Subject: 100 W servo motor to go with our small amplifier

We build servo amplifiers for dispensers, feeders and pick-and-place units. We now need a matching AC servo motor, made by you under contract and sold under our name: 20,000 a year. It is a mid-priced product, so cost matters, but not ahead of smooth running.

It has to give 100 W at 3,000 rpm: 0.318 N m all day, 0.955 N m at peak, and up to 5,000 rpm. Our amplifier supplies three phases at up to 200 V, 0.85 A continuous and 2.55 A peak. Rotor inertia may be 5 × 10⁻⁶ kg m² at most. The amplifier reads 131,072 counts a turn over RS-485, with a 5 V supply. Axes are homed at each start and need not hold without power.

The mounting face is 40 mm square, with a 30 mm h7 pilot 2.5 mm high. Two M4 screws in opposite corners, on a 46 mm circle, are turned from behind with a straight key. The shaft is 8 mm h6 and 25 mm long, with a 3 × 3 × 14 mm key and an M3 thread in its end. Belts pull it sideways with 78 N, 20 mm from the face; thrust is 54 N either way.

Behind the face there is 110 mm of room. Leads apart, nothing may stand more than 14 mm beyond the square's side. Mass with leads: 0.65 kg at most. Two leads of at least 300 mm end in the plugs of our harness: four ways in a row at 6.35 mm pitch, and 3 × 3 ways at 4.14 mm.

It works on a 250 × 250 × 6 mm aluminium plate in 40 °C air, near coolant. The housing must be IP67, shaft passage and plugs excepted, and the winding must stay within class B, 130 °C.

You are a small-motor works and can pay for dedicated tools at this volume, but you have no people for winding by hand.

## Design

**What the brief comes down to**

The torque must come from 0.85 A, within a 40 mm square, with a rotor light enough for the inertia limit. The side load acts 24.2 mm ahead of the front bearing's middle. With 62.8 mm between bearings, the front one carries 78 × 87 / 62.8 = 108 N and the rear one 30 N. Two corners of the square belong to the customer's screws and their key.

**Torque from a slim rotor**

1. *Rotor 19 mm across, 39 mm of magnets.* As a solid cylinder of 84 g it has ½ × 0.084 × 0.0095² = 3.8 × 10⁻⁶ kg m²; shaft ends, hub and disc bring it to about 4 × 10⁻⁶. A 22 mm rotor, shortened for equal torque, has (22/19)² times as much: 5.1 × 10⁻⁶ before its shaft ends. It loses.

2. *Twelve slots, eight poles.* Each phase has four coils spread evenly round the bore. Cogging repeats every 15°, so the magnets lie in two rows, turned 7.5° from each other.

3. *Neodymium arcs, 2.5 mm thick at their crowns, bonded to a steel core.* The core is one piece with the shaft. A 0.2 mm stainless sleeve covers the arcs and leaves a 0.3 mm air gap.

4. *80 turns of 0.25 mm wire on each tooth.* With an estimated 0.145 mWb a tooth, torque is 1.5 × 4 pole pairs × 320 turns × 0.145 mWb × 1.20 A (the crest of 0.85 A) = 0.33 N m. At 5,000 rpm the back EMF is about 119 V between lines, which leaves room under 200 V.

**Getting the wire in by machine**

5. *A star of teeth, wound from outside, then closed by a yoke ring.* The usual one-piece stator is wound by a needle from the bore. Each side of a tooth has about 8.3 mm² for wire, and 80 turns packed square need 80 × 0.297² = 7.1 mm². A 1.5 mm needle lane between neighbouring coils would take about 3 mm² from each, and the turns would no longer fit. A flyer outside the star needs no such lane.

6. *Dovetails join star and yoke.* The yoke drops on warm and ends 0.005 mm tight on each tooth. Bridges about 0.4 mm thick keep the star in one piece; they saturate, and their leakage is the price.

7. *Insulation.* Aramid and polyester liners 0.125 mm thick line the slots, PPS-GF40 bobbins cap the teeth and films of the same laminate part the phases. A ring-shaped board joins the coils. Epoxy cast under vacuum holds it all and carries heat to the frame.

**A square body with two corners missing**

8. *Extruded 6061-T6 frame between two die-cast A380 end walls.* The frame is fluted at the two mounting corners, 4.0 mm clear of the screw's axis, so a 7 mm M4 head and its key pass along the whole body. A die-cast pot in one piece with the flange loses: 2° of draft over 55.5 mm moves its wall by 1.9 mm, and the wall at the flutes is only 1 mm.

9. *The stator is shrunk in, 0.055 mm tight.* Aluminium outgrows steel by 0.0004 mm per degree on 36 mm, so at the loose end of H6 (0.039 mm) the frame still grips up to about 115 °C. Stress at the thin walls is estimated at 170 MPa, which calls for the T6 temper.

10. *Two M2.5 tie bolts in the full corners.* At 0.3 N m each clamps with about 600 N. Friction holds 1,200 N × 0.15 × 18 mm = 3.2 N m against the 0.955 N m peak.

**Shaft and bearings**

11. *C45 shaft.* At the front bearing's middle, bending is 78 × 24.2 / 50.3 mm³ = 38 MPa. The key presses on its seat with 239 N, about 15 MPa.

12. *608 in front, 626 behind.* The rear outer ring is bonded against a shoulder, with a steel retainer over its front face; this bearing takes thrust both ways and fixes the encoder's gap. The front ring slides as the housing warms, under a wave washer of 28 N. There is no gearing, and no brake, since the axis need not hold.

**131,072 counts from a 21 mm disc**

13. *Optical disc with 1,024 lines, each divided by 128.* A magnet on the shaft's end is cheaper, but gives one period a turn, to be divided 131,072 times. The disc floats 0.1 mm on its hub and is centred on the turning shaft to 0.003 mm; at the 8.7 mm track that is 1.2 arcminutes.

14. *The sensor board stands on a moulded carrier over the disc.* Its screw holes leave 0.3 mm each way for alignment. Lamp and sensor alone would report no position, so the board also carries a processor, a 3.3 V regulator and an RS-485 line driver. With header and screw heads they take 128 of the 804 mm² on its upper side.

**Keeping coolant out and the leads in**

15. *Rubber at every joint, with hard stops.* O-rings seal spigots and tie bolts. Feet on the cap set its gasket from 1.2 to 0.95 mm, and feet on the outlets set their seals from 2.0 to 1.6 mm.

16. *Moulded PBT-GF30 outlets on one side.* A hexagon ring crimped on each jacket sits in a pocket, which takes pull, push and twist. The four power cores run unbroken from winding and earth lug to plug. The encoder's cores have a turn of slack, so the cap lifts off with its plug still connected.

**Making it**

- Flange and bracket: die cast, then turned where bearings and spigots sit.
- Frame: sawn from extrusion; registers and stator seat bored in one chucking.
- Laminations: stamped, 112 stars and 112 yokes a motor.
- Shaft and disc hub: turned; the shaft's journals are ground.
- Bobbins, carrier, cap and outlets: injection moulded, with draft on all but the shallow bobbins.
- Retainer: stamped; magnet sleeve: sawn from thin tube; circuit boards: etched.
- Seals: moulded; gasket and films: die cut.
- Tie bolts: headed, since stock M2.5 screws are too short.
- Bought: bearings, magnets, wire, code disc, lamp, sensor, chips, O-rings, screws, plugs and hot-surface sign.

**Assembly and service**

1. Stack, line and wind the star; close it with the warm yoke; solder on the connection ring with its cores.
2. Heat the frame to 200 °C, drop in the stator and pot it.
3. Bond magnets and sleeve to the shaft, balance, magnetise, and press on the front bearing.
4. Put shim, wave washer and rotor in the flange, lower the wound frame over them, and press on the bracket, with its bearing, retainer and earth lug already in it, while the cores are drawn out through its slot. Fit tie bolts and circlip.
5. Crimp the power lead's ring and fit its outlet.
6. Fit carrier and hub; centre the disc; align the board; store the zero angle.
7. Plug in the encoder lead; fit cap and encoder outlet, then labels, hot-surface sign, key and plugs.

Two screws open the cap for service. The potted winding cannot be repaired.

**Check against the brief**

- 100 W, 0.318 N m: calculated 0.33 N m, with no allowance for heat shown. Magnets at 90 °C give about 8% less, 0.31 N m: the flux must be worked out hot and, if that holds, stack and magnets lengthened by a tenth before release; to be tested.
- 0.955 N m peak: estimated 0.96 N m with saturation, almost no margin, and 0.88 N m with the same loss, so it hangs on the same lengthening; to be tested.
- 5,000 rpm within 200 V: estimated 150 V at rated load; to be tested.
- Inertia: met, about 4 × 10⁻⁶ of 5 × 10⁻⁶ kg m².
- Shaft loads: met. A sharp shoulder triples the shaft's 38 MPa to 114, of about 250 MPa that C45 stands in reversed bending. The front bearing carries 108 N of a 3,300 N rating. The rear one's 30 N and 54 + 28 = 82 N of thrust count as 0.56 × 30 + 1.5 × 82 = 140 N of 2,300 N, about 25,000 h at 3,000 rpm.
- Mounting face, shaft end, key access and plugs: met. Pilot 30 h7 × 2.5, screws on 46, shaft 8 h6 × 25, key 3 × 3 × 14, thread M3 and pitches 6.35 and 4.14 mm are as asked; a 7 mm screw head clears the flute by 4.0 − 3.5 = 0.5 mm.
- Leads: met, about 330 and 315 mm from outlet to plug, for 300 asked.
- Length: met, 96.1 of 110 mm with the label.
- Side projection: met, 12 of 14 mm at the power outlet.
- Mass: met, 0.55 of 0.65 kg.
- 131,072 counts over RS-485, from 5 V: 1,024 × 128 gives the count; to be tested. The 5 V current is estimated at 95 mA: 20 for the lamp, 10 for the sensor, 30 for the processor and 35 for the line driver. Still missed are the resistors, capacitors and tracks that join the chips, and without them the motor reports no position: before release they must be laid out in the 676 mm² left on the board's upper side, and the model doesn't have them.
- Class B: 36 W of loss is estimated to bring the frame to 90 °C and the winding to 115 °C; to be tested. A frame that hot burns a hand, so it carries the hot-surface sign on its top, a 20 mm triangle, and the manual must call for a guard that lets air through wherever the motor can be reached in the machine.
- IP67: to be tested. The joint of frame and bracket runs under the power seal, and only a bead round the grommet closes it there; if it leaks, the joint needs sealant.
- Smooth running: the two magnet rows are set against cogging; to be tested.
- No hand winding: met.
- Mid-priced: not costed. Centring the disc and aligning the board take skilled time on each motor, to be costed with parts and tools at 20,000 a year.

Further weak spots: the shrink fit stresses the flute walls more in the cold and loosens in the heat, so its window is narrow: the stack's diameter still needs a tolerance, and the fit must be worked out with it, cold and hot. The retainer clears the earth screw's washer by only 0.3 mm.

design.py (build123d, millimetres) builds the pieces and their assembly, and ends with product, the parts list, where each made piece names the folder of its shop programs. Its other words: bodies: what moves as one, the first standing still; joins: how the copies of a body hold; joints: a tree, each at 0 in the pose drawn; flexible: thin and springy; cables: drawn only; order: each copy with the way it comes from, and how far; show: about six seconds of the product at work; in_place: wound, tied or threaded where it sits; yearly: how many are made in a year; spec: the ratings, loads, sizes and flows of such a product; drives: what moves each axis; tools: tool points with their payload; tolerances: datums, sizes and fits that matter, by piece. Part 1 of 3:

FILE: design.py
"""100 W AC servo motor with a 40 mm flange: 12 slots, 8 poles, optical serial encoder, two flying leads."""
import math

from build123d import *


# Motor coordinates: z runs along the axis from the mounting face to the cap, y is up, the outlets stand on -x.
BASE = (Align.CENTER, Align.CENTER, Align.MIN)
TOP = (Align.CENTER, Align.CENTER, Align.MAX)
M2, M2_5, M3 = 2.0, 2.5, 3.0
M2_CLEAR = 2.3
LEAD_IN, DRILL_POINT = 0.3, 118
CAST_DRAFT = 2.0
CORE_DRAFT = 4.0
MOULD_DRAFT, ROOT_R = 1.0, 0.4

# Body
BODY = 40.0
BODY_L = 96.0
BODY_CORNER = 3.5
FLUTE_EDGE = 11.6  # the two fluted corners let a key reach the mounting screws
FLUTE_R = 6.2
FLUTE_LIP = 0.6

# Front flange: the 40 mm servo mount, pilot 30 h7, two M4 screws on PCD 46
FLANGE_T = 5.0
FLANGE_EAR_R = 2.0
NECK_STEP, NECK_R = 0.3, 4.8  # the neck clears an M4 washer of 8 mm
MOUNT_PCD = 46.0
MOUNT_HOLE = 4.3
MOUNT_ANGLES = (135, 315)
PILOT_D, PILOT_H = 30.0, 2.5
SHAFT_HOLE = 8.6
FRONT_BOSS_D = 25.6
FRONT_POCKET_Z = 3.5

# Frame
FRAME = 39.5
FRAME_Z, FRAME_L = 6.5, 55.5
FRAME_CORNER = 4.0
FRONT_REGISTER = 35.0
SPIGOT_L, SPIGOT_WALL, SPIGOT_PLAY = 3.0, 2.0, 0.03
CORD = 1.0  # O-rings
GROOVE_W, GROOVE_DEPTH, GROOVE_LAND = 1.3, 0.78, 0.7
TIE_SPOTS = [(14.5, 14.5), (-14.5, -14.5)]
TIE_HOLE, TIE_CLEAR, TIE_BORE, TIE_SINK = 3.0, 2.7, 4.9, 1.0
TIE_GLAND = 4.1  # an O-ring on each bolt keeps its hole from leading water under the cap
TIE_L, TIE_THREAD, TIE_HEAD_D, TIE_HEAD_H, TIE_KEY, TIE_SOCKET = 65.0, 8.0, 4.5, 2.5, 2.0, 1.3  # M2.5, head as ISO 4762
DOWEL_SPOT = (17.5, 10.0)  # clocks flange and bracket on the frame
CAP_KEY_SPOT = (-16.9, -10.6)  # a third dowel stands in the cap's ledge, so that cap and gasket seat one way only
DOWEL_D, DOWEL_L, DOWEL_IN, DOWEL_SLIP, DOWEL_ROOM = 2.0, 6.0, 3.5, 2.1, 3.0
DOWEL_TIGHT = DOWEL_D - 0.02

# Bearings: bore, outside, width, inner ring
FRONT_BEARING = (8.0, 22.0, 7.0, 12.5)  # 608
REAR_BEARING = (6.0, 19.0, 6.0, 10.2)  # 626
BALL_RIDGE, BALL_PLAY = 0.3, 0.03
FRONT_BEARING_Z, REAR_BEARING_Z = 0.7, 64.0
FRONT_SEAT = FRONT_BEARING[1] + 0.02  # H7: this ring slides
REAR_SEAT = REAR_BEARING[1] + 0.03  # G7: this ring is bonded
JOURNAL_FIT, JOURNAL_LEAD = 0.006, 0.5  # k5
CLIP_T, CLIP_GROOVE_D, CLIP_GROOVE_W = 0.7, 5.7, 0.8  # DIN 471 6 x 0.7
CLIP_BACK, CLIP_LUG, CLIP_LUG_W, CLIP_GAP, CLIP_HOLE = 1.3, 2.7, 2.4, 1.5, 1.2
CLIP_Z = REAR_BEARING_Z + REAR_BEARING[2]
WAVE_OD, WAVE_ID, WAVE_T, WAVE_H, WAVE_FREE = 21.6, 17.8, 0.3, 1.2, 1.7  # fitted and free: 56 N/mm, 28 N
SHIM_OD, SHIM_ID, SHIM_T = 21.8, 17.0, 0.2  # chosen from 0.1 to 0.4 to set that load
SHIM_Z = FRONT_BEARING_Z - WAVE_H - SHIM_T
FRONT_WALL_Z = FRONT_BEARING_Z + FRONT_BEARING[2]

# Rear bracket; its own z = 0 is the face that meets the frame
BRACKET_Z = FRAME_Z + FRAME_L
BAND_T, BAND_EDGE, BAND_BEVEL = 5.0, 0.5, 25
BRACKET_FACE = REAR_BEARING_Z - BRACKET_Z
CAP_PILOT_D, CAP_PILOT_TOP = 33.5, 8.5
CARRIER_PILOT_D, BRACKET_TOP = 30.0, 9.5
REAR_SHOULDER_D = 16.0
POCKET_RADII, POCKET_SPAN, POCKET_FLOOR = (11.3, 15.2), 22, 6.5
POCKET_ANGLES = (0, 180, 270)
RETAINER_R, RETAINER_ANGLES = 12.0, (45, 225)
RETAINER_OD, RETAINER_ID, RETAINER_T, RETAINER_EAR = 20.0, 16.4, 1.0, 2.7  # its waist passes the earth screw's washer
EARTH_R, EARTH_ANGLE, EARTH_TURN = 13.1, 90, 188
LOCK_OD, LOCK_ID, LOCK_T = 4.8, 2.7, 0.45
LUG_RING, LUG_T, LUG_REACH, LUG_BARREL_D, LUG_BARREL_L = 4.6, 0.5, 6.0, 2.2, 3.0
WIRE_SLOT_W, WIRE_SLOT_H, WIRE_SLOT_Y, WIRE_SLOT_DEPTH, WIRE_SLOT_LEAD = 8.4, 3.4, -0.4, 6.5, 0.2
GROMMET_WALL, GROMMET_L, GROMMET_SQUEEZE, GROMMET_TAPER = 0.95, 5.0, 0.05, 2.0  # tight at its root, loose at its nose; it leaves the slot room for its bead
BEAD_H, BEAD_DEPTH, BEAD_FLANK, BEAD_SLOPE = 0.3, 1.0, 0.8, 25  # round the grommet: it seals the slot from the frame's joint, which runs under the seal
POWER_THREAD, POWER_DRILL = 3.1, 3.8

# Stator: a star of teeth is lined, capped with two bobbins and wound from outside; a yoke ring then closes over its dovetails
SLOTS = 12
STATOR_D, STATOR_BORE, STATOR_TURN = 36.0, 19.6, 7.5
SHRINK_FIT, STATOR_BAND = 0.055, "H6"  # the frame grips when hot, and the thin walls at its flutes bear the fit when cold
SHEET_T, SHEETS, STACK_Z = 0.35, 112, 14.7
STACK_L = SHEETS * SHEET_T
TOOTH_W, TIP_X, YOKE_X = 2.6, 10.6, 16.0
TIP_W, BRIDGE, BRIDGE_W = 3.4, 0.4, 1.8  # long thin bridges saturate and shunt little flux
DOVETAIL_NECK, DOVETAIL_HEAD, DOVETAIL_H = 1.5, 2.0, 0.8
DOVETAIL_FIT, DOVETAIL_PLAY = 0.005, 0.02  # tight on each tooth's end, free on the flanks; the warm yoke drops over the star with 0.02 a side
PUNCH_R = 0.2
SLOT_ANGLE = 360 / SLOTS
LINER_T, LINER_CUFF, LINER_LAP, LAYER_GAP = 0.125, 1.5, 2.0, 0.02  # the cuffs stand out of the stack; the flaps overlap under the yoke
SEPARATOR_T, SEPARATOR_W, SEPARATOR_X, SEPARATOR_R = 0.25, 4.9, 11.2, 0.5  # between the two phases in each slot
BOBBIN_WALL, BOBBIN_PLAY, BOBBIN_END, BOBBIN_COLLAR = 0.8, 0.08, 4.0, 3.6
SPOKE_W, SPOKE_H, SPOKE_R, WING_W, WING_Z = 2.5, 1.9, 0.4, 7.2, 1.6
WIRE = 0.25  # 0.297 at most over its grade 2 enamel: each side of a tooth has room for 92 turns, and takes 80
COIL_X, COIL_GAP, COIL_BUILD = (TIP_X + LINER_T + 0.05, YOKE_X - BOBBIN_PLAY - BOBBIN_WALL), 0.13, (1.3, 2.0)  # inside and outside
TERMINAL_D, TERMINAL_L, TERMINAL_IN, TERMINAL_GRIP, TERMINAL_R, TERMINAL_ANGLE = 0.6, 4.0, 1.5, 0.08, 9.5, 7.5
START_GROOVE, WRAP_H = 0.35, 3 * WIRE
RING_OD, RING_ID, RING_T, RING_SEAT = 28.8, 16.6, 1.0, 4.6
RING_Z = STACK_Z + STACK_L + RING_SEAT
TERMINAL_HOLE, PHASE_HOLE = 0.85, 1.15
PHASE_R, PHASE_TEETH = 11.5, {"W": 5, "V": 6, "U": 7}
POTTING_SKIN = 0.4
POTTING_TOP = BOBBIN_COLLAR - TERMINAL_IN + TERMINAL_L + POTTING_SKIN

# Rotor; the output end is 8 h6 with a DIN 6885 key
SHAFT_D, SHAFT_OUT, SHAFT_END = FRONT_BEARING[0], 25.0, 80.0
SHAFT_CHAMFER, CENTRE_HOLE, END_SINK = 0.5, 2.0, 3.4
KEY_W, KEY_L, KEY_SEAT, KEY_Z = 3.0, 14.0, 1.8, -16.5
KEYWAY_W = KEY_W - 0.02  # P9
END_THREAD, END_DRILL = 6.0, 8.0  # M3
FRONT_SHOULDER, REAR_SHOULDER = 10.5, 8.5
CORE_D, COLLAR_D, COLLAR_T = 13.5, 15.5, 1.0
POLES, MAGNET_L, MAGNET_EDGE, SKEW = 8, 19.5, 2.0, 7.5
MAGNET_ARC = 44.5  # each row closes into a ring, with a glue line between neighbours
ROTOR_L = 2 * MAGNET_L
ROTOR_Z = STACK_Z + (STACK_L - ROTOR_L) / 2
SLEEVE_D, SLEEVE_T, BOND = 19.0, 0.2, 0.03
FLAT_DEPTH, FLAT_L = 0.4, 4.0

# Encoder
HUB_Z = 71.5  # free to slide 0.5 each way, to set the disc's gap
HUB_D, HUB_NOSE_L, HUB_L, HUB_PLAY = 11.5, 2.2, 7.2, 0.02
SET_Z, SET_L, SET_ANGLES = 76.2, 3.0, (0, 90)
DISC_D, DISC_BORE, DISC_T, DISC_GAP = 21.0, 8.0, 1.0, 0.2
DISC_FLOAT = 0.1  # room to bring the tracks onto the axis of the turning shaft before the disc is bonded
DISC_Z = HUB_Z + HUB_L
TRACK_R, LAMP_ANGLE = 8.7, 270
LAMP_D, LAMP_H, LAMP_LEAD, LAMP_PITCH, LAMP_REACH = 3.0, 5.0, 0.4, 1.6, 13.6
SENSOR_W, SENSOR_H, RETICLE_W, RETICLE_T = 4.0, 0.9, 3.4, 0.5
BOARD_D, BOARD_T, LEAD_HOLE, LEAD_PROUD = 32.0, 1.2, 0.8, 0.5
BOARD_HOLE = 2.6  # 0.3 each way, to bring the reticle over the tracks
BOARD_Z = DISC_Z + DISC_T + DISC_GAP + RETICLE_T + SENSOR_H
POST_R, POST_ANGLES, POST_D = 13.3, (135, 315), 4.4
CARRIER_Z = BRACKET_Z + BRACKET_TOP
CARRIER_D, CARRIER_WALL, CARRIER_HOLE, CARRIER_PLAY = 32.6, 1.2, 9.5, 0.15
KEY_WINDOW, LAMP_WALL = 4.0, 0.9
PEG_D, PEG_L, PEG_ROOM, PEG_ANGLE = 1.9, 1.5, 2.0, 112
HEADER_SPOT, HEADER_TURN, HEADER_PITCH, HEADER_WAYS = (-1.0, -0.6), 270, 1.25, 5  # JST GH
HEADER_L, HEADER_W, HEADER_H, HEADER_WALL = 9.5, 4.25, 4.05, 0.6
HARNESS_L, HARNESS_H, HARNESS_SEAT, HARNESS_GRIP = 7.5, 5.7, 1.6, 0.05
# Chips on the board's upper side: place x and y, then size
PROCESSOR = (7.0, 4.5, 5.0, 5.0, 0.9)  # QFN-32
LINE_DRIVER = (7.0, -2.5, 6.0, 4.9, 1.75)  # SOIC-8
REGULATOR = (-7.0, -3.0, 2.8, 2.9, 1.45)  # SOT-23-5

# Cap; its own z = 0 is the rim on the gasket
GASKET_T, GASKET_GAP = 1.2, 0.95  # stops under the screws' bosses keep this gap
STOP_PLAY = 0.15  # between a stop and the rubber
CAP_Z = BRACKET_Z + BAND_T + GASKET_GAP
CAP_L = BODY_L - CAP_Z
CAP_HALF, CAP_CORNER, CAP_LOW_CORNER, CAP_DRAFT, CAP_EDGE = 18.4, 3.9, 7.0, 0.8, 0.6
CAP_WALL, CAP_SKIRT = 1.5, 2.4  # the skirt covers the lower tie bolt's head
CAP_SCREWS = [(-9.2, 16.6), (9.2, -16.6)]
CAP_BOSS_R, CAP_BLEND, CAP_NOTCH_R, CAP_NOTCH_H = 2.5, 1.5, 2.7, 2.7
CAP_HOLE_MOUTH = 2.55
LEDGE_X, PAD_X, PAD_DRAFT, PAD_EDGE = 19.7, 21.7, 0.5, 0.4
CHANNEL_Y = (-12.3, 3.2)  # in the ledge
PAD_Y, PAD_W, PAD_L = -5.3, 21.4, 11.0
FOOT_W, FOOT_H = 2.6, 1.2
NUT_SLOT_W, NUT_SLOT_T, NUT_X = 4.2, 2.3, 19.7
NUT_AF, NUT_T = 4.0, 1.6  # ISO 4032 M2
WINDOW_W, WINDOW_H, WINDOW_Z = 6.0, 2.3, 93.2  # for the cores
LABEL_L, LABEL_W, LABEL_R, LABEL_T = 27.0, 19.0, 1.3, 0.1
RATING_Z = 34.0  # a second label on the right side
SIGN_SIDE = 20.0  # the hot-surface triangle, on top of the frame

# Outlet blocks; their own z points away from the motor, y toward the flange, and the screws stand on the x axis
BLOCK_EDGE = 0.6
BLOCK_WALL = 1.3
SEAL_T, SEAL_SQUEEZE, STOP_R = 2.0, 0.4, 2.0  # feet round the screws set the squeeze
SEAL_GAP = SEAL_T - SEAL_SQUEEZE
POWER_Z, POWER_SCREW = 64.0, 7.3
POWER_W, POWER_H, POWER_FRONT, POWER_BACK = 21.0, 10.6, 11.5, 3.0
POWER_EAR_H, POWER_TONGUE, POWER_STEP = 3.2, 8.6, 3.0
POWER_CABLE, POWER_CABLE_H, POWER_CORE = 6.5, 4.8, 1.4
SIGNAL_Z, SIGNAL_SCREW = 89.5, 7.0
SIGNAL_W, SIGNAL_H, SIGNAL_FRONT, SIGNAL_BACK = 19.4, 7.6, 4.0, 6.0
SIGNAL_EAR_H, SIGNAL_BODY, SIGNAL_SCALLOP = 2.0, 13.8, 2.5
SIGNAL_CABLE, SIGNAL_CABLE_H = 5.0, 2.8
GATE_MARK_D, GATE_MARK_Z, GATE_MARK_DEPTH = 2.2, 1.8, 0.1  # on the encoder outlet's back
SIGNAL_CORE, POWER_BUSH_L, SIGNAL_BUSH_L = 0.7, 2.0, 1.5
BUSH_GRIP, BUSH_SQUEEZE, BUSH_R = 0.5, 0.2, 0.6  # on the jacket, and in the block
BUSH_WALL, CORING_W, CORING_L = 0.9, 3.4, 4.8
# A hexagon ring is crimped on each jacket; its pocket takes the twist, the front wall the pull, and a rib the push
POWER_CRIMP_AF, POWER_CRIMP_L, SIGNAL_CRIMP_AF, SIGNAL_CRIMP_L = 8.0, 3.0, 6.4, 2.4
CRIMP_BITE, CRIMP_R, CRIMP_PLAY, RIB_T = 0.7, 1.0, 0.1, 0.8
POWER_BUSH_Y = POWER_FRONT - BLOCK_WALL - POWER_CRIMP_L - 2 * CRIMP_PLAY - RIB_T
SIGNAL_BUSH_Y = SIGNAL_FRONT - BLOCK_WALL - SIGNAL_CRIMP_L - 2 * CRIMP_PLAY - RIB_T
POWER_JACKET_END, SIGNAL_JACKET_END = POWER_BUSH_Y - POWER_BUSH_L, SIGNAL_BUSH_Y - SIGNAL_BUSH_L
LOOP_R, LOOP_TURN_R, LOOP_Z = 10.0, 5.0, 92.4  # a turn of slack in the encoder's cores lets the cap lift 60 mm

# M2 cross-recess screws with captive spring and plain washers
SEMS_HEAD_D, SEMS_HEAD_H = 3.6, 1.4
SEMS_WASHER_D, SEMS_WASHER_T, SEMS_SPRING_D, SEMS_SPRING_T = 4.3, 0.3, 3.9, 0.5
SEMS_STACK = SEMS_WASHER_T + SEMS_SPRING_T
CAP_SCREW_L, OUTLET_SCREW_L = 30, 8

# Plugs; their own y runs from the mating face back to the cable
POWER_PITCH, TUBE_D, TUBE_BORE, TUBE_L = 6.35, 4.9, 3.8, 11.0  # Universal MATE-N-LOK, 1 x 4
PLUG_W, PLUG_H, PLUG_L = 25.2, 6.8, 10.0
LATCH_X, LATCH_T, LATCH_BARB, LATCH_TIP = 13.4, 1.4, 1.9, 4.0
PIN_D, PIN_BARREL = 2.1, 3.0
SIGNAL_PITCH, SILO_W, SILO_BORE, SILO_L = 4.14, 3.3, 2.5, 8.0  # Mini-Universal MATE-N-LOK, 3 x 3
SILO_MOUTH = 3.0
CUBE_W, CUBE_L, CUBE_IN = 12.8, 8.5, 3.0
SHELL_W, SHELL_H, SHELL_L, SHELL_TAIL_H, SHELL_TAIL_L, SHELL_WALL = 17.0, 15.2, 19.0, 10.0, 7.0, 1.0
SHELL_SCREW_X, SHELL_SCREW_SINK = 5.4, 1.9
SHELL_Y = SILO_L + CUBE_L
SHELL_SCREW_Y = SHELL_L - SHELL_TAIL_L / 2
SHRINK_L, SHRINK_WALL, SHRINK_NECK = 16.0, 0.55, 4.6


def polar(radius, angle):
    return radius * math.cos(math.radians(angle)), radius * math.sin(math.radians(angle))


def lean(height, draft):
    """How far a drafted face moves over that height."""
    return height * math.tan(math.radians(draft))


def patterned(corners, count):
    """The corners (x, y, radius) repeated round the origin."""
    return [(*polar(math.hypot(x, y), math.degrees(math.atan2(y, x)) + k * 360 / count), r) for k in range(count) for x, y, r in corners]


def mirrored(corners, about="x"):
    """Half an outline and its mirror image."""
    return corners + [(x, -y, r) if about == "x" else (-x, y, r) for x, y, r in reversed(corners)]


def rounded(corners):
    """A face through corners (x, y, radius), listed counter-clockwise."""
    with BuildSketch() as face:
        Polygon(*[c[:2] for c in corners], align=None)
        for radius in sorted({r for _, _, r in corners if r}):
            fillet([face.vertices().sort_by_distance((x, y, 0))[0] for x, y, r in corners if r == radius], radius)
    return face.sketch


def at_height(face, z):
    return Plane.XY.offset(z) * face


def drafted(face, z, height, angle):
    """The face, set at z and extruded up or down, with its sides drafted inward from there."""
    with BuildPart() as block:
        extrude(at_height(face, z), height, dir=(0, 0, 1))
        sides = block.faces() - block.faces().filter_by(Axis.Z)
        draft(sides, Plane.XY.offset(z), math.copysign(angle, height))
    return block.part


def body_corners(width, corner, flute_edge=FLUTE_EDGE, flute_r=FLUTE_R):
    half = width / 2
    return patterned([(half, half, corner), (-flute_edge, half, FLUTE_LIP), (-flute_edge, flute_edge, flute_r), (-half, flute_edge, FLUTE_LIP)], 2)


def spigot_section(register, z, way):
    """Half section (r, z) of a spigot with its O-ring groove, from the face at z toward way."""
    outer, inner = (register - SPIGOT_PLAY) / 2, register / 2 - SPIGOT_WALL
    floor = register / 2 - GROOVE_DEPTH
    steps = [(outer, 0), (outer, GROOVE_LAND), (floor, GROOVE_LAND), (floor, GROOVE_LAND + GROOVE_W), (outer, GROOVE_LAND + GROOVE_W),
             (outer, SPIGOT_L - LEAD_IN), (outer - LEAD_IN, SPIGOT_L), (inner, SPIGOT_L), (inner - lean(SPIGOT_L, CORE_DRAFT), 0)]
    return [(r, z + way * h) for r, h in steps]


def section(points):
    """A face in the XZ plane through (r, z) points, to be revolved about z."""
    with BuildSketch(Plane.XZ) as face:
        Polygon(*points, align=None)
    return face.sketch


def ring(outside, bore, height):
    with BuildPart() as part:
        Cylinder(outside / 2, height, align=BASE)
        Hole(bore / 2)
    return part.part


# ---------------------------------------------------------------- housing

def flange_face():
    half = BODY / 2
    return rounded(patterned([(half, half, BODY_CORNER), (-half, half, FLANGE_EAR_R)], 2))


def neck_face():
    return rounded(body_corners(BODY, BODY_CORNER, FLUTE_EDGE + NECK_STEP, NECK_R))


def front_pocket_section():
    outer = FRONT_REGISTER / 2 - SPIGOT_WALL - lean(SPIGOT_L, CORE_DRAFT)
    inner = FRONT_BOSS_D / 2
    slope = lean(FRAME_Z - FRONT_POCKET_Z, CORE_DRAFT)
    with BuildSketch(Plane.XZ) as face:
        Polygon((inner, FRAME_Z), (inner + slope, FRONT_POCKET_Z), (outer - slope, FRONT_POCKET_Z), (outer, FRAME_Z), align=None)
        fillet(face.vertices().group_by(Axis.Y)[0], 0.8)
    return face.sketch


def make_front_flange():
    with BuildPart() as flange:
        add(drafted(flange_face(), FLANGE_T, -FLANGE_T, CAST_DRAFT))
        add(drafted(neck_face(), FLANGE_T, FRAME_Z - FLANGE_T, CAST_DRAFT))
        Cylinder(PILOT_D / 2, PILOT_H, align=TOP)
        chamfer(flange.edges().group_by(Axis.Z)[0], LEAD_IN)
        revolve(section(spigot_section(FRONT_REGISTER, FRAME_Z, 1)), Axis.Z)
        with Locations((0, 0, FRAME_Z)):
            boss_h = FRONT_WALL_Z - FRAME_Z
            Cone(FRONT_BOSS_D / 2, FRONT_BOSS_D / 2 - lean(boss_h, CORE_DRAFT), boss_h, align=BASE)
        revolve(front_pocket_section(), Axis.Z, mode=Mode.SUBTRACT)
        seat = FRONT_SEAT / 2
        revolve(section([(0, -PILOT_H), (SHAFT_HOLE / 2, -PILOT_H), (SHAFT_HOLE / 2, SHIM_Z), (seat, SHIM_Z), (seat, FRONT_WALL_Z - LEAD_IN),
                         (seat + LEAD_IN, FRONT_WALL_Z), (0, FRONT_WALL_Z)]), Axis.Z, mode=Mode.SUBTRACT)
        with Locations(*[polar(MOUNT_PCD / 2, a) for a in MOUNT_ANGLES]):
            Hole(MOUNT_HOLE / 2)
        with Locations(*TIE_SPOTS):
            Hole(M2_5 / 2)
        with Locations((*DOWEL_SPOT, FRAME_Z)):
            Cylinder(DOWEL_SLIP / 2, DOWEL_ROOM, align=TOP, mode=Mode.SUBTRACT)
    return flange.part


def make_frame():
    front, bore, shoulder = FRONT_REGISTER / 2, STATOR_D / 2, STACK_Z - FRAME_Z
    with BuildPart() as frame:
        extrude(rounded(body_corners(FRAME, FRAME_CORNER)), FRAME_L)
        revolve(section([(0, 0), (front + LEAD_IN, 0), (front, LEAD_IN), (front, shoulder), (bore, shoulder), (bore, FRAME_L - LEAD_IN),
                         (bore + LEAD_IN, FRAME_L), (0, FRAME_L)]), Axis.Z, mode=Mode.SUBTRACT)
        with Locations(*TIE_SPOTS):
            Hole(TIE_HOLE / 2)
        with Locations((*DOWEL_SPOT, 0), (*DOWEL_SPOT, FRAME_L)):
            Hole(DOWEL_TIGHT / 2, DOWEL_IN)
    return frame.part


def band_face():
    return rounded(body_corners(BODY, BODY_CORNER))


def bracket_pockets(stock=0.0):
    """The cored pockets round the bearing, from the inner face or the stock on it."""
    inner, outer = POCKET_RADII
    with BuildSketch() as face:
        with BuildLine():
            middle = CenterArc((0, 0), (inner + outer) / 2, -POCKET_SPAN / 2, POCKET_SPAN)
        SlotArc(middle, outer - inner + 2 * lean(stock, CORE_DRAFT))
    pocket = drafted(face.sketch, BRACKET_FACE - stock, POCKET_FLOOR - BRACKET_FACE + stock, CORE_DRAFT)
    with BuildPart() as pockets:
        with Locations(*[Rot(0, 0, a) for a in POCKET_ANGLES]):
            add(pocket)
        fillet(pockets.edges().group_by(Axis.Z)[-1], 0.8)
    return pockets.part


def bracket_recess_section():
    mouth = STATOR_D / 2 - SPIGOT_WALL - lean(SPIGOT_L, CORE_DRAFT)
    return section([(0, 0), (mouth, 0), (mouth - lean(BRACKET_FACE, CORE_DRAFT), BRACKET_FACE), (0, BRACKET_FACE)])


def wire_slot_face(wall):
    """The bracket's slot for the four cores, less a wall all round."""
    with BuildSketch() as face:
        with Locations((0, WIRE_SLOT_Y)):
            SlotOverall(WIRE_SLOT_W - 2 * wall, WIRE_SLOT_H - 2 * wall)
    return face.sketch


def make_rear_bracket():
    seat, seat_end = REAR_SEAT / 2, BRACKET_FACE + REAR_BEARING[2]
    cap, carrier, parting = CAP_PILOT_D / 2, CARRIER_PILOT_D / 2, BAND_T - BAND_EDGE
    with BuildPart() as bracket:
        add(drafted(band_face(), parting, -parting, CAST_DRAFT))
        add(drafted(band_face(), parting, BAND_EDGE, BAND_BEVEL))
        revolve(section([(0, BAND_T), (cap, BAND_T), (cap, CAP_PILOT_TOP - LEAD_IN), (cap - LEAD_IN, CAP_PILOT_TOP), (carrier, CAP_PILOT_TOP),
                         (carrier, BRACKET_TOP - LEAD_IN), (carrier - LEAD_IN, BRACKET_TOP), (0, BRACKET_TOP)]), Axis.Z)
        revolve(section(spigot_section(STATOR_D, 0, -1)), Axis.Z)
        revolve(bracket_recess_section(), Axis.Z, mode=Mode.SUBTRACT)
        add(bracket_pockets(), mode=Mode.SUBTRACT)
        revolve(section([(0, BRACKET_FACE), (seat + LEAD_IN, BRACKET_FACE), (seat, BRACKET_FACE + LEAD_IN), (seat, seat_end), (REAR_SHOULDER_D / 2, seat_end),
                         (REAR_SHOULDER_D / 2, BRACKET_TOP), (0, BRACKET_TOP)]), Axis.Z, mode=Mode.SUBTRACT)
        with Locations(*[(x, y, BAND_T) for x, y in TIE_SPOTS]):
            CounterBoreHole(TIE_CLEAR / 2, TIE_BORE / 2, TIE_SINK)
        with Locations(*TIE_SPOTS):
            Cylinder(TIE_GLAND / 2, GROOVE_W, align=BASE, mode=Mode.SUBTRACT)
            with Locations((0, 0, GROOVE_W)):
                Cone(TIE_GLAND / 2, 0, lean(TIE_GLAND / 2, 90 - DRILL_POINT / 2), align=BASE, mode=Mode.SUBTRACT)
        with Locations(*CAP_SCREWS, *RETAINER_SCREWS, *POST_SPOTS):
            Hole(M2 / 2)
        with Locations(EARTH_SPOT):
            Hole(M2_5 / 2)
        with Locations((*PEG_SPOT, BRACKET_TOP)):
            Hole(DOWEL_SLIP / 2, PEG_ROOM)
        with Locations(DOWEL_SPOT):
            Cylinder(DOWEL_SLIP / 2, DOWEL_ROOM, align=BASE, mode=Mode.SUBTRACT)
        with Locations((*CAP_KEY_SPOT, BAND_T)):
            Cylinder(DOWEL_TIGHT / 2, DOWEL_IN, align=TOP, mode=Mode.SUBTRACT)
        side = Plane((-FRAME / 2, 0, POWER_Z - BRACKET_Z), x_dir=(0, 1, 0), z_dir=(-1, 0, 0))
        with Locations(side):  # flush with the frame, for the outlet's seal
            Box(BODY, 2 * BAND_T, BODY - FRAME, align=BASE, mode=Mode.SUBTRACT)
        with Locations(side.location * Pos(-POWER_SCREW, 0), side.location * Pos(POWER_SCREW, 0)):
            Hole(M2 / 2, POWER_THREAD)
        extrude(side * wire_slot_face(0), -WIRE_SLOT_DEPTH, mode=Mode.SUBTRACT)
        extrude(side * wire_slot_face(-WIRE_SLOT_LEAD), -WIRE_SLOT_LEAD, taper=45, mode=Mode.SUBTRACT)
    return bracket.part


def make_tie_bolt():
    with BuildPart() as bolt:
        Cylinder(TIE_HEAD_D / 2, TIE_HEAD_H, align=BASE)
        Cylinder(M2_5 / 2, TIE_L, align=TOP)
        with BuildSketch(Plane.XY.offset(TIE_HEAD_H)):
            RegularPolygon(TIE_KEY / 2, 6, major_radius=False)
        extrude(amount=-TIE_SOCKET, mode=Mode.SUBTRACT)
    return bolt.part


def retainer_corners():
    reach, waist = RETAINER_R + RETAINER_EAR, RETAINER_OD / 2
    tangent = math.atan2(RETAINER_EAR, reach) + math.acos(waist / math.hypot(reach, RETAINER_EAR))
    return patterned([(reach, -RETAINER_EAR, 2), (reach, RETAINER_EAR, 2), (0, waist / math.sin(tangent), waist)], 2)


def make_bearing_retainer():
    with BuildPart() as retainer:
        extrude(rounded(retainer_corners()), RETAINER_T)
        Hole(RETAINER_ID / 2)
        with Locations((RETAINER_R, 0), (-RETAINER_R, 0)):
            Hole(M2_CLEAR / 2)
    return retainer.part


# ---------------------------------------------------------------- stator

def dovetail_corners(play=0.0):
    return [(YOKE_X + DOVETAIL_H, DOVETAIL_HEAD / 2 - play, PUNCH_R), (YOKE_X, DOVETAIL_NECK / 2 - play, PUNCH_R)]


def tooth_corners():
    bridge_r = STATOR_BORE / 2 + BRIDGE
    bridge = polar(bridge_r, SLOT_ANGLE / 2 - math.degrees(BRIDGE_W / 2 / bridge_r))
    half = [(x + DOVETAIL_FIT, y, r) for x, y, r in dovetail_corners(DOVETAIL_PLAY) + [(YOKE_X, TOOTH_W / 2, PUNCH_R)]]
    half += [(TIP_X, TOOTH_W / 2, 0), (TIP_X, TIP_W / 2, PUNCH_R), (*bridge, PUNCH_R)]
    return patterned([(x, -y, r) for x, y, r in reversed(half)] + half, SLOTS)


def yoke_corners():
    half = dovetail_corners()
    return patterned([(x, -y, r) for x, y, r in reversed(half)] + half + [(YOKE_X, lean(YOKE_X, SLOT_ANGLE / 2), 2 * PUNCH_R)], SLOTS)


def make_tooth_lamination():
    with BuildPart() as sheet:
        extrude(rounded(tooth_corners()), SHEET_T)
        Hole(STATOR_BORE / 2)
    return sheet.part


def make_yoke_lamination():
    with BuildPart() as sheet:
        Cylinder((STATOR_D + SHRINK_FIT) / 2, SHEET_T, align=BASE)
        extrude(rounded(yoke_corners()), SHEET_T, mode=Mode.SUBTRACT)
    return sheet.part


def across_tooth(x):
    """The plane square to the first tooth at x, about the middle of the stack."""
    return Plane((x, 0, STACK_L / 2), x_dir=(0, 1, 0), z_dir=(1, 0, 0))


def slot_width(x, gap):
    """What a tooth may fill at x, leaving that gap to the middle of each slot."""
    return 2 * (lean(x, SLOT_ANGLE / 2) - gap)


def make_slot_liner():
    """For the slot after the first tooth, from its short flap to its long one; the flaps are drawn folded shut, as they lie after winding."""
    flank, inner, outer = (TOOTH_W + LINER_T) / 2, TIP_X + LINER_T / 2, YOKE_X - BOBBIN_PLAY - LINER_T / 2
    under = outer - LINER_T - LAYER_GAP
    middle = lambda x: lean(x, SLOT_ANGLE / 2)
    on_next = lambda x, y: Vector(x, -y).rotate(Axis.Z, SLOT_ANGLE)
    with BuildPart() as liner:
        with BuildSketch(Plane.XY.offset(-LINER_CUFF)):
            with BuildLine():
                FilletPolyline(on_next(under, middle(under)), on_next(under, flank), on_next(inner, flank), (inner, middle(inner)),
                               (inner, flank), (outer, flank), (outer, middle(outer)), on_next(outer, middle(outer) - LINER_LAP), radius=1.5 * LINER_T)
            trace(line_width=LINER_T)
        extrude(amount=STACK_L + 2 * LINER_CUFF, dir=(0, 0, 1))
    return liner.part


def separator_corners():
    length = STACK_L + 2 * (SPOKE_H + COIL_BUILD[1])
    return patterned([(SEPARATOR_W / 2, -length / 2, SEPARATOR_R), (SEPARATOR_W / 2, length / 2, SEPARATOR_R)], 2)


def make_phase_separator():
    with BuildPart() as separator:
        extrude(rounded(separator_corners()), SEPARATOR_T)
    return separator.part


def slot_polygon(x):
    """The polygon that has a side across each tooth at x."""
    with BuildSketch() as face:
        RegularPolygon(x, SLOTS, major_radius=False, rotation=SLOT_ANGLE / 2)
    return face.sketch


def make_bobbin():
    """Caps one end of all teeth, from the face of the stack at z = 0; its spokes stand between the liners' cuffs, and its wings over them."""
    with BuildPart() as tooth_cap:
        with BuildSketch(Plane.YZ.offset(TIP_X - BOBBIN_WALL / 2)) as spoke:
            Rectangle(SPOKE_W, SPOKE_H, align=(Align.CENTER, Align.MIN))
            fillet(spoke.vertices().group_by(Axis.Y)[-1], SPOKE_R)
        extrude(amount=COIL_X[1] - TIP_X + BOBBIN_WALL / 2)
        with BuildSketch(Plane.YZ.offset(COIL_X[1])) as wing:
            Rectangle(SPOKE_W, WING_Z, align=(Align.CENTER, Align.MIN))
            with Locations((0, WING_Z)):
                Rectangle(WING_W, BOBBIN_END - WING_Z, align=(Align.CENTER, Align.MIN))
            fillet(wing.vertices().group_by(Axis.Y)[-1], BOBBIN_WALL)
        extrude(amount=BOBBIN_WALL)
        chamfer(tooth_cap.edges().group_by(Axis.Z)[-1].sort_by(Axis.X)[-1], LEAD_IN)  # leads the yoke in
    with BuildPart() as bobbin:
        extrude(slot_polygon(TIP_X), BOBBIN_COLLAR)
        Hole(STATOR_BORE / 2)
        with PolarLocations(0, SLOTS):
            add(tooth_cap.part)
    return bobbin.part


def make_terminal_bobbin():
    """The rear bobbin: its hub holds two pins for each coil, and ribs between the coils carry the connection ring."""
    with BuildPart() as bobbin:
        add(make_bobbin())
        with BuildSketch(Plane.XY.offset(WING_Z)):
            Circle(TIP_X - BOBBIN_WALL / 2)
            Circle(RING_ID / 2, mode=Mode.SUBTRACT)
        extrude(amount=BOBBIN_COLLAR - WING_Z)
        with BuildSketch(Plane.XY.offset(BOBBIN_COLLAR)):
            with PolarLocations(TERMINAL_R, SLOTS, SLOT_ANGLE / 2):
                Rectangle(2 * (TIP_X - TERMINAL_R), BOBBIN_WALL)
        extrude(amount=RING_SEAT - BOBBIN_COLLAR)
        with BuildSketch(Plane.XY.offset(SPOKE_H)):  # each start lead runs down a groove, behind the layers
            with PolarLocations(TIP_X, SLOTS), Locations((0, TERMINAL_SPOTS[0][1])):
                Rectangle(2 * START_GROOVE, BOBBIN_WALL)
        extrude(amount=BOBBIN_COLLAR - SPOKE_H, mode=Mode.SUBTRACT)
        with Locations(*[(x, y, BOBBIN_COLLAR) for x, y in TERMINAL_SPOTS]):
            Cylinder((TERMINAL_D - TERMINAL_GRIP) / 2, TERMINAL_IN, align=TOP, mode=Mode.SUBTRACT)
    return bobbin.part


def make_terminal_pin():
    with BuildPart() as pin:
        Cylinder(TERMINAL_D / 2, TERMINAL_L, align=BASE)
        chamfer(pin.edges().filter_by(GeomType.CIRCLE), TERMINAL_D / 4)
    return pin.part


def make_coil():
    collar, first_layer = STACK_L + BOBBIN_COLLAR, STACK_L + SPOKE_H + WIRE
    with BuildPart() as coil:
        for x, build in zip(COIL_X, COIL_BUILD):
            with BuildSketch(across_tooth(x)):
                RectangleRounded(slot_width(x, COIL_GAP), STACK_L + 2 * (SPOKE_H + build), SPOKE_R + build)
        loft()
        with BuildSketch(across_tooth(COIL_X[0])):
            RectangleRounded(TOOTH_W + 2 * LINER_T, STACK_L + 2 * SPOKE_H, SPOKE_R)
        extrude(amount=COIL_X[1] - COIL_X[0], mode=Mode.SUBTRACT)
        for (x, y), down in zip(TERMINAL_SPOTS, (TIP_X - WIRE / 2, COIL_X[0] + WIRE)):  # start and finish
            with BuildSketch(Plane.XZ.offset(-y)):
                Polygon((x, collar), (down - WIRE / 2, collar), (down - WIRE / 2, first_layer), (COIL_X[0] + 2 * WIRE, first_layer), (COIL_X[0] + 2 * WIRE, first_layer + WIRE),
                        (down + WIRE / 2, first_layer + WIRE), (down + WIRE / 2, collar + WIRE), (x, collar + WIRE), align=None)
            extrude(amount=WIRE / 2, both=True)
            with Locations((x, y, collar)):
                Cylinder(TERMINAL_D / 2 + WIRE, WRAP_H, align=BASE)
                Cylinder(TERMINAL_D / 2, WRAP_H, align=BASE, mode=Mode.SUBTRACT)
    return coil.part


def make_connection_ring():
    with BuildPart() as board:
        Cylinder(RING_OD / 2, RING_T, align=BASE)
        Hole(RING_ID / 2)
        with Locations(*TERMINAL_SPOTS):
            Hole(TERMINAL_HOLE / 2)
        with Locations(*PHASE_SPOTS):
            Hole(PHASE_HOLE / 2)
    return board.part


def make_potting(rear):
    """The resin over one end of the winding, from the face of the stack at z = 0; its mould keeps it 0.7 or more off the spigots."""
    with BuildPart() as resin:
        Cylinder((STATOR_D if rear else FRONT_REGISTER) / 2, BOBBIN_END + POTTING_SKIN, align=BASE)
        Hole(STATOR_BORE / 2)
        extrude(slot_polygon(YOKE_X - BOBBIN_PLAY), BOBBIN_END, mode=Mode.SUBTRACT)
        if rear:  # a crown over ring and pins, which stands inside the bracket's spigot
            bore, rim, ring_top, pin_top = RING_ID / 2, RING_OD / 2, RING_SEAT + RING_T, POTTING_TOP - POTTING_SKIN
            revolve(section([(bore - POTTING_SKIN, WING_Z), (bore, WING_Z), (bore, BOBBIN_END), (rim + POTTING_SKIN, BOBBIN_END), (rim + POTTING_SKIN, POTTING_TOP),
                             (bore - POTTING_SKIN, POTTING_TOP)]), Axis.Z)
            revolve(section([(bore, BOBBIN_END), (rim, BOBBIN_END), (rim, ring_top), (TERMINAL_R + TERMINAL_D, ring_top), (TERMINAL_R + TERMINAL_D, pin_top), (bore, pin_top)]),
                    Axis.Z, mode=Mode.SUBTRACT)
            with Locations(*[(x, y, ring_top) for x, y in PHASE_SPOTS]):
                Cylinder(POWER_CORE / 2, POTTING_TOP - ring_top, align=BASE, mode=Mode.SUBTRACT)
    return resin.part


# ---------------------------------------------------------------- rotor

def shaft_steps():
    """Diameter, start and end of each step of the shaft."""
    journal, collar, core_end, groove_end = FRONT_BEARING_Z - JOURNAL_LEAD, ROTOR_Z - COLLAR_T, ROTOR_Z + ROTOR_L, CLIP_Z + CLIP_GROOVE_W
    return [(SHAFT_D, -SHAFT_OUT, journal), (SHAFT_D + JOURNAL_FIT, journal, FRONT_WALL_Z), (FRONT_SHOULDER, FRONT_WALL_Z, collar), (COLLAR_D, collar, ROTOR_Z),
            (CORE_D, ROTOR_Z, core_end), (REAR_SHOULDER, core_end, REAR_BEARING_Z), (REAR_BEARING[0] + JOURNAL_FIT, REAR_BEARING_Z, CLIP_Z),
            (CLIP_GROOVE_D, CLIP_Z, groove_end), (REAR_BEARING[0], groove_end, SHAFT_END)]


def make_shaft():
    with BuildPart() as shaft:
        revolve(section([(0, -SHAFT_OUT), *[(d / 2, z) for d, *ends in shaft_steps() for z in ends], (0, SHAFT_END)]), Axis.Z)
        rims = shaft.edges().filter_by(GeomType.CIRCLE).group_by(Axis.Z)
        core_rim = shaft.edges().filter_by(GeomType.CIRCLE).filter_by_position(Axis.Z, ROTOR_Z + ROTOR_L - 0.1, ROTOR_Z + ROTOR_L + 0.1).sort_by(SortBy.RADIUS)[-1]
        chamfer([*rims[0], *rims[-1], core_rim], SHAFT_CHAMFER)
        with Locations((0, 0, -SHAFT_OUT)):
            Cylinder(M3 / 2, END_THREAD, align=BASE, mode=Mode.SUBTRACT)
            Cylinder(2.5 / 2, END_DRILL, align=BASE, mode=Mode.SUBTRACT)
            Cone(END_SINK / 2, 0, END_SINK / 2, align=BASE, mode=Mode.SUBTRACT)
        with Locations((0, 0, SHAFT_END)):
            Cone(0, CENTRE_HOLE / 2, CENTRE_HOLE / 2, align=TOP, mode=Mode.SUBTRACT)
        with BuildSketch(Plane((0, SHAFT_D / 2, KEY_Z), x_dir=(0, 0, 1), z_dir=(0, 1, 0))):
            SlotOverall(KEY_L, KEYWAY_W)
        extrude(amount=-KEY_SEAT, mode=Mode.SUBTRACT)
        with Locations(*[Rot(0, 0, a) * Pos(REAR_BEARING[0] / 2, 0, SET_Z) for a in SET_ANGLES]):
            Box(2 * FLAT_DEPTH, REAR_BEARING[0], FLAT_L, mode=Mode.SUBTRACT)
    return shaft.part


def make_magnet():
    seat, crown = CORE_D / 2 + BOND, SLEEVE_D / 2 - SLEEVE_T - BOND
    with BuildPart() as magnet:
        with BuildSketch():
            with BuildLine():
                under = ThreePointArc(polar(seat, -MAGNET_ARC / 2), (seat, 0), polar(seat, MAGNET_ARC / 2))
                over = ThreePointArc(polar(seat + MAGNET_EDGE, -MAGNET_ARC / 2), (crown, 0), polar(seat + MAGNET_EDGE, MAGNET_ARC / 2))
                Line(under @ 0, over @ 0)
                Line(under @ 1, over @ 1)
            make_face()
        extrude(amount=MAGNET_L, dir=(0, 0, 1))
    return magnet.part


def make_magnet_sleeve():
    return ring(SLEEVE_D, SLEEVE_D - 2 * SLEEVE_T, ROTOR_L)


def make_key():
    with BuildPart() as key:
        with BuildSketch():
            SlotOverall(KEY_L, KEY_W)
        extrude(amount=KEY_W)
        chamfer(key.edges().group_by(Axis.Z)[0] + key.edges().group_by(Axis.Z)[-1], 0.2)
    return key.part


def raceway(bearing, play):
    _, _, width, inner = bearing
    land = inner / 2 + play
    return [(land, 0), (land, width / 3 - play), (land + BALL_RIDGE, width / 3 - play), (land + BALL_RIDGE, 2 * width / 3 + play), (land, 2 * width / 3 + play), (land, width)]


def make_inner_ring(bearing):
    bore, _, width, _ = bearing
    with BuildPart() as inner:
        revolve(section([(bore / 2, 0), *raceway(bearing, 0), (bore / 2, width)]), Axis.Z)
    return inner.part


def make_outer_ring(bearing):
    _, outside, width, _ = bearing
    with BuildPart() as outer:
        revolve(section([(outside / 2, 0), *raceway(bearing, BALL_PLAY), (outside / 2, width)]), Axis.Z)
    return outer.part


def make_circlip():
    inner, across = CLIP_GROOVE_D / 2, (CLIP_GAP + CLIP_LUG_W) / 2
    with BuildPart() as clip:
        with BuildSketch() as flat:
            with Locations((0, 0.2 * CLIP_BACK)):
                Circle(inner + 0.8 * CLIP_BACK)
            with Locations((-across, -0.6 * inner), (across, -0.6 * inner)):
                Rectangle(CLIP_LUG_W, inner + CLIP_LUG, align=(Align.CENTER, Align.MAX))
            Circle(inner + CLIP_LUG, mode=Mode.INTERSECT)
            Circle(inner, mode=Mode.SUBTRACT)
            Rectangle(CLIP_GAP, inner + 2 * CLIP_LUG, align=(Align.CENTER, Align.MAX), mode=Mode.SUBTRACT)
            fillet(flat.vertices(), 0.15 * CLIP_BACK)
            down = math.sqrt((inner + CLIP_LUG - CLIP_HOLE) ** 2 - across ** 2)
            with Locations((-across, -down), (across, -down)):
                Circle(CLIP_HOLE / 2, mode=Mode.SUBTRACT)
        extrude(amount=CLIP_T)
    return clip.part


def wave_edge(radius):
    wave = (WAVE_FREE - WAVE_T) / 2
    return Edge.make_spline([(*polar(radius, a), wave + wave * math.cos(math.radians(3 * a))) for a in range(0, 360, 10)], periodic=True)


def make_wave_washer():
    with BuildPart() as washer:
        extrude(Face.make_surface_from_curves(wave_edge(WAVE_ID / 2), wave_edge(WAVE_OD / 2)), amount=WAVE_T, dir=(0, 0, 1))
    return washer.part


def make_shim():
    return ring(SHIM_OD, SHIM_ID, SHIM_T)


# ---------------------------------------------------------------- encoder

def hub_profile():
    """The hub's outside (r, z), from the nose that screens the disc from the bearing's grease to the pilot of the disc."""
    nose, body, pilot, top = REAR_SHOULDER / 2, HUB_D / 2, DISC_BORE / 2 - DISC_FLOAT, HUB_L + DISC_T + DISC_GAP
    return [(nose, 0), (nose, HUB_NOSE_L), (body, HUB_NOSE_L), (body, HUB_L), (pilot, HUB_L), (pilot, top - LEAD_IN), (pilot - LEAD_IN, top)]


def make_disc_hub():
    bore, outside = (REAR_BEARING[0] + HUB_PLAY) / 2, hub_profile()
    with BuildPart() as hub:
        revolve(section([(bore, LEAD_IN), (bore + LEAD_IN, 0), *outside, (bore, outside[-1][1])]), Axis.Z)
        with Locations(*[Rot(0, 0, a) * Pos(0, 0, SET_Z - HUB_Z) * Rot(0, 90, 0) for a in SET_ANGLES]):
            Cylinder(M2 / 2, HUB_D, align=BASE, mode=Mode.SUBTRACT)
    return hub.part


def make_code_disc():
    return ring(DISC_D, DISC_BORE, DISC_T)


def make_sensor_carrier():
    height, skirt = BOARD_Z - CARRIER_Z, BRACKET_TOP - CAP_PILOT_TOP - CARRIER_PLAY
    outer, inner = CARRIER_D / 2, CARRIER_D / 2 - CARRIER_WALL
    with BuildPart() as carrier:
        Cone(outer, outer - lean(height, MOULD_DRAFT), height, align=BASE)
        with Locations((0, 0, CARRIER_WALL)):
            Cone(inner - 2 * lean(height, MOULD_DRAFT), inner - lean(height, MOULD_DRAFT), height, align=BASE, mode=Mode.SUBTRACT)
        fillet(carrier.edges().group_by(Axis.Z)[1], ROOT_R)
        with BuildSketch():
            Circle(outer)
            Circle((CARRIER_PILOT_D + CARRIER_PLAY) / 2, mode=Mode.SUBTRACT)
        extrude(amount=-skirt)
        with Locations(*POST_SPOTS):
            Cone(POST_D / 2 + lean(height, MOULD_DRAFT), POST_D / 2, height, align=BASE)
            Cone(M2_CLEAR / 2, M2_CLEAR / 2 + lean(height, MOULD_DRAFT), height, align=BASE, mode=Mode.SUBTRACT)
        with Locations(PEG_SPOT):
            Cylinder(PEG_D / 2, PEG_L, align=TOP)
        Hole(CARRIER_HOLE / 2)
        with BuildSketch(Plane.XY.offset(CARRIER_WALL).rotated((0, 0, LAMP_ANGLE))):  # the lamp's holder, open toward its leads
            with Locations((TRACK_R, 0)):
                Circle(LAMP_D / 2 + LAMP_WALL)
                Circle(LAMP_D / 2 + 2 * BOND, mode=Mode.SUBTRACT)
                Rectangle(LAMP_D, LAMP_PITCH + LAMP_LEAD + 0.2, align=(Align.MIN, Align.CENTER), mode=Mode.SUBTRACT)
        extrude(amount=LAMP_D - 0.2)
        for angle in SET_ANGLES:  # windows for the hex key
            with BuildSketch(Plane.XY.offset(SET_Z - CARRIER_Z - KEY_WINDOW / 2).rotated((0, 0, angle))):
                with Locations((inner, 0)):
                    Rectangle(4 * CARRIER_WALL, KEY_WINDOW)
            extrude(amount=height, taper=-3, mode=Mode.SUBTRACT)
    return carrier.part


def make_lamp():
    reach, rise = LAMP_REACH - TRACK_R, BOARD_Z + BOARD_T + LEAD_PROUD - CARRIER_Z - CARRIER_WALL
    with BuildPart() as lamp:
        Cylinder(LAMP_D / 2, LAMP_H, align=BASE)
        fillet(lamp.edges().sort_by(Axis.Z)[-1], LAMP_D / 2 - 0.1)
        with Locations((0, -LAMP_PITCH / 2), (0, LAMP_PITCH / 2)):
            Box(reach, LAMP_LEAD, LAMP_LEAD, align=(Align.MIN, Align.CENTER, Align.MIN))
            with Locations((reach, 0)):
                Box(LAMP_LEAD, LAMP_LEAD, rise, align=BASE)
    return lamp.part


def make_light_sensor():
    with BuildPart() as sensor:
        Box(SENSOR_W, SENSOR_W, SENSOR_H, align=TOP)
        with Locations((0, 0, -SENSOR_H)):
            Box(RETICLE_W, RETICLE_W, RETICLE_T, align=TOP)
    return sensor.part


def make_encoder_board():
    with BuildPart() as board:
        Cylinder(BOARD_D / 2, BOARD_T, align=BASE)
        with Locations(*POST_SPOTS):
            Hole(BOARD_HOLE / 2)
        with Locations(*LAMP_LEADS):
            Hole(LEAD_HOLE / 2)
    return board.part

def make_chip(chip):
    with BuildPart() as body:
        Box(*chip[2:], align=BASE)
    return body.part


def harness_face(grip=0.0):
    """The keyed section of the board's plug."""
    with BuildSketch() as face:
        Rectangle(HARNESS_L - HARNESS_GRIP + grip, HEADER_W - 3 * HEADER_WALL + grip)
        Rectangle(2 * HEADER_PITCH, HEADER_W / 2 - HEADER_WALL, align=(Align.CENTER, Align.MIN))
    return face.sketch


def make_header():
    with BuildPart() as header:
        Box(HEADER_L, HEADER_W, HEADER_H, align=BASE)
        extrude(at_height(harness_face(), HARNESS_SEAT), HEADER_H, mode=Mode.SUBTRACT)
    return header.part


def make_harness_plug():
    with BuildPart() as plug:
        extrude(harness_face(HARNESS_GRIP), HARNESS_H)
        with Locations((0, 0, HARNESS_H)), GridLocations(HEADER_PITCH, 0, HEADER_WAYS, 1):
            Hole(0.45, HARNESS_H / 2)
    return plug.part


# ---------------------------------------------------------------- cap

def cap_quarter(half, corner):
    return rounded([(0, 0, 0), (half, 0, 0), (half, half, corner), (0, half, 0)])


def cap_round_face(inset, low_corner):
    """A square that is fully round at the two fluted corners, so far inside the cap's outline."""
    with BuildSketch() as face:
        Circle(CAP_HALF - inset)
        add(cap_quarter(CAP_HALF - inset, CAP_CORNER - inset))
        add(cap_quarter(CAP_HALF - inset, low_corner - inset), rotation=180)
    return face.sketch


def ledge_face():
    return rounded([(-LEDGE_X, PAD_Y - PAD_W / 2, 0.8), (0, PAD_Y - PAD_W / 2, 0), (0, PAD_Y + PAD_W / 2, 0), (-LEDGE_X, PAD_Y + PAD_W / 2, 0.8)])


def cap_face():
    with BuildSketch() as face:
        add(cap_round_face(0, CAP_LOW_CORNER))
        with Locations(*CAP_SCREWS):
            Circle(CAP_BOSS_R)
        fillet([v for spot in CAP_SCREWS for v in face.vertices().sort_by_distance((*spot, 0)) if abs(math.hypot(v.X, v.Y) - CAP_HALF) < 1e-3
                and math.dist(spot, (v.X, v.Y)) < CAP_BOSS_R + 0.1], CAP_BLEND)
        add(ledge_face())
        fillet(face.vertices().sort_by_distance((1 - CAP_HALF, PAD_Y + PAD_W / 2, 0))[0], CAP_BLEND)
    return face.sketch


def cap_skirt(inset, height):
    """The fuller lower corner at the rim."""
    with BuildPart() as skirt:
        with BuildSketch():
            add(cap_quarter(CAP_HALF - inset, CAP_CORNER - inset), rotation=180)
        extrude(amount=height, taper=CAP_DRAFT)
    return skirt.part


def cap_room():
    """The inside of the cap, with the channel in its ledge and the walls behind the screws' notches."""
    with BuildPart() as room:
        extrude(cap_round_face(CAP_WALL, CAP_LOW_CORNER), CAP_L - CAP_WALL, taper=CAP_DRAFT)
        fillet(room.edges().group_by(Axis.Z)[-1], 2 * ROOT_R)
        add(cap_skirt(CAP_WALL, CAP_SKIRT - CAP_WALL))
        with BuildSketch():
            with Locations((CAP_WALL - LEDGE_X, CHANNEL_Y[0])):
                RectangleRounded(LEDGE_X / 2, CHANNEL_Y[1] - CHANNEL_Y[0], 1, align=Align.MIN)
        extrude(amount=CAP_L - PAD_L - CAP_WALL, taper=CAP_DRAFT)
        with BuildSketch():  # runs on behind the pad, between the nuts
            with Locations((CAP_WALL - LEDGE_X + 0.05, PAD_Y)):
                RectangleRounded(LEDGE_X / 2, WINDOW_W + 0.2, 0.6, align=(Align.MIN, Align.CENTER))
        extrude(amount=CAP_L - CAP_WALL, taper=CAP_DRAFT)
        with Locations(*[(x, y, CAP_L - CAP_NOTCH_H - CAP_WALL) for x, y in CAP_SCREWS]):
            Cone(CAP_NOTCH_R + 1.1, CAP_NOTCH_R + 1.2, CAP_NOTCH_H, align=BASE, mode=Mode.SUBTRACT)
    return room.part


def pad_plane():
    """The pad's face, about the middle between the outlet's screws."""
    return Plane((-PAD_X, PAD_Y, SIGNAL_Z - CAP_Z), x_dir=(0, 1, 0), z_dir=(-1, 0, 0))


def cap_window():
    with BuildPart() as window:
        with BuildSketch(pad_plane()):
            with Locations((0, SIGNAL_Z - WINDOW_Z)):
                RectangleRounded(WINDOW_W, WINDOW_H, 1)
        extrude(amount=CAP_HALF - CAP_WALL - 1 - PAD_X, taper=MOULD_DRAFT)
    return window.part


def cap_screw_holes():
    seat = CAP_L - CAP_NOTCH_H
    waist, mouth = M2_CLEAR / 2, CAP_HOLE_MOUTH / 2
    with BuildPart() as holes:
        with Locations(*CAP_SCREWS):
            Cone(mouth, waist, seat / 2, align=BASE)
            with Locations((0, 0, seat / 2)):
                Cone(waist, mouth, seat / 2, align=BASE)
    return holes.part


def cap_pad():
    with BuildPart() as pad:
        with BuildSketch(Plane.XY.offset(CAP_L - PAD_L)):
            with Locations((-PAD_X, PAD_Y)):
                Rectangle(PAD_X - CAP_HALF + CAP_CORNER, PAD_W, align=(Align.MIN, Align.CENTER))
        extrude(amount=PAD_L, taper=PAD_DRAFT)
        fillet(pad.edges().group_by(Axis.Z)[-1].sort_by(Axis.X)[:3], PAD_EDGE)
    return pad.part


def make_encoder_cap():
    nut_z = SIGNAL_Z - CAP_Z - NUT_AF / math.sqrt(3)
    with BuildPart() as cap:
        extrude(cap_face(), CAP_L, taper=CAP_DRAFT)
        fillet(cap.edges().group_by(Axis.Z)[-1].filter_by(lambda e: e.center().X > CAP_CORNER / 2 - CAP_HALF + 1 or e.center().Y > PAD_Y + PAD_W / 2 + 0.1), CAP_EDGE)
        add(cap_pad())
        with BuildSketch():
            with Locations((-LEDGE_X + 0.2, PAD_Y + PAD_W / 2 - 1)):
                Rectangle(LEDGE_X - CAP_HALF + CAP_CORNER, FOOT_W + 1, align=Align.MIN)
        extrude(amount=FOOT_H, taper=CAP_DRAFT)
        add(cap_skirt(0, CAP_SKIRT))
        with BuildSketch():  # stops, outside the gasket
            with Locations(*CAP_SCREWS):
                Circle(CAP_BOSS_R)
                Circle(CAP_HOLE_MOUTH / 2, mode=Mode.SUBTRACT)
            Circle(CAP_HALF + STOP_PLAY, mode=Mode.SUBTRACT)
        extrude(amount=-GASKET_GAP)
        add(cap_room(), mode=Mode.SUBTRACT)
        with Locations(*[(x, y, CAP_L - CAP_NOTCH_H) for x, y in CAP_SCREWS]):
            Cone(CAP_NOTCH_R, CAP_NOTCH_R + 0.1, CAP_NOTCH_H, align=BASE, mode=Mode.SUBTRACT)
        add(cap_screw_holes(), mode=Mode.SUBTRACT)
        with BuildSketch(Plane.XY.offset(nut_z)):
            with Locations((-NUT_X, PAD_Y - SIGNAL_SCREW), (-NUT_X, PAD_Y + SIGNAL_SCREW)):
                Rectangle(NUT_SLOT_T - 0.15, NUT_SLOT_W - 0.1, align=(Align.MIN, Align.CENTER))
        extrude(amount=CAP_L - nut_z, taper=-0.5, mode=Mode.SUBTRACT)
        with Locations(pad_plane().location * Pos(-SIGNAL_SCREW, 0), pad_plane().location * Pos(SIGNAL_SCREW, 0)):
            Hole(M2_CLEAR / 2, PAD_X - NUT_X + 1)
        add(cap_window(), mode=Mode.SUBTRACT)
    return cap.part


def make_cap_gasket():
    with BuildPart() as gasket:
        with BuildSketch():
            add(cap_round_face(0, CAP_CORNER))
            add(ledge_face())
            add(cap_round_face(CAP_WALL, CAP_CORNER), mode=Mode.SUBTRACT)
            with Locations(*CAP_SCREWS):
                Circle(M2_CLEAR / 2, mode=Mode.SUBTRACT)
            with Locations(CAP_KEY_SPOT):
                Circle(DOWEL_D / 2 + 2 * STOP_PLAY, mode=Mode.SUBTRACT)
        extrude(amount=GASKET_T)
    return gasket.part


def label_corners():
    return patterned([(LABEL_L / 2, -LABEL_W / 2, LABEL_R), (LABEL_L / 2, LABEL_W / 2, LABEL_R)], 2)


def make_label():
    with BuildPart() as label:
        extrude(rounded(label_corners()), LABEL_T)
    return label.part


def make_heat_sign():
    """The hot-surface triangle: three waves over a bar; its black print is drawn as openings."""
    wave = [(0.5 * math.sin(math.radians(45 * k)), 0.65 * k - 2.4) for k in range(9)]
    with BuildPart() as sign:
        with BuildSketch():
            add(rounded(patterned([(0, SIGN_SIDE / math.sqrt(3), LABEL_R)], 3)))
            for x in (-2.6, 0, 2.6):
                Polygon(*[(x + s + 0.4, y) for s, y in wave], *[(x + s - 0.4, y) for s, y in reversed(wave)], align=None, mode=Mode.SUBTRACT)
            with Locations((0, -3.6)):
                Rectangle(8, 0.8, mode=Mode.SUBTRACT)
        extrude(amount=LABEL_T)
    return sign.part
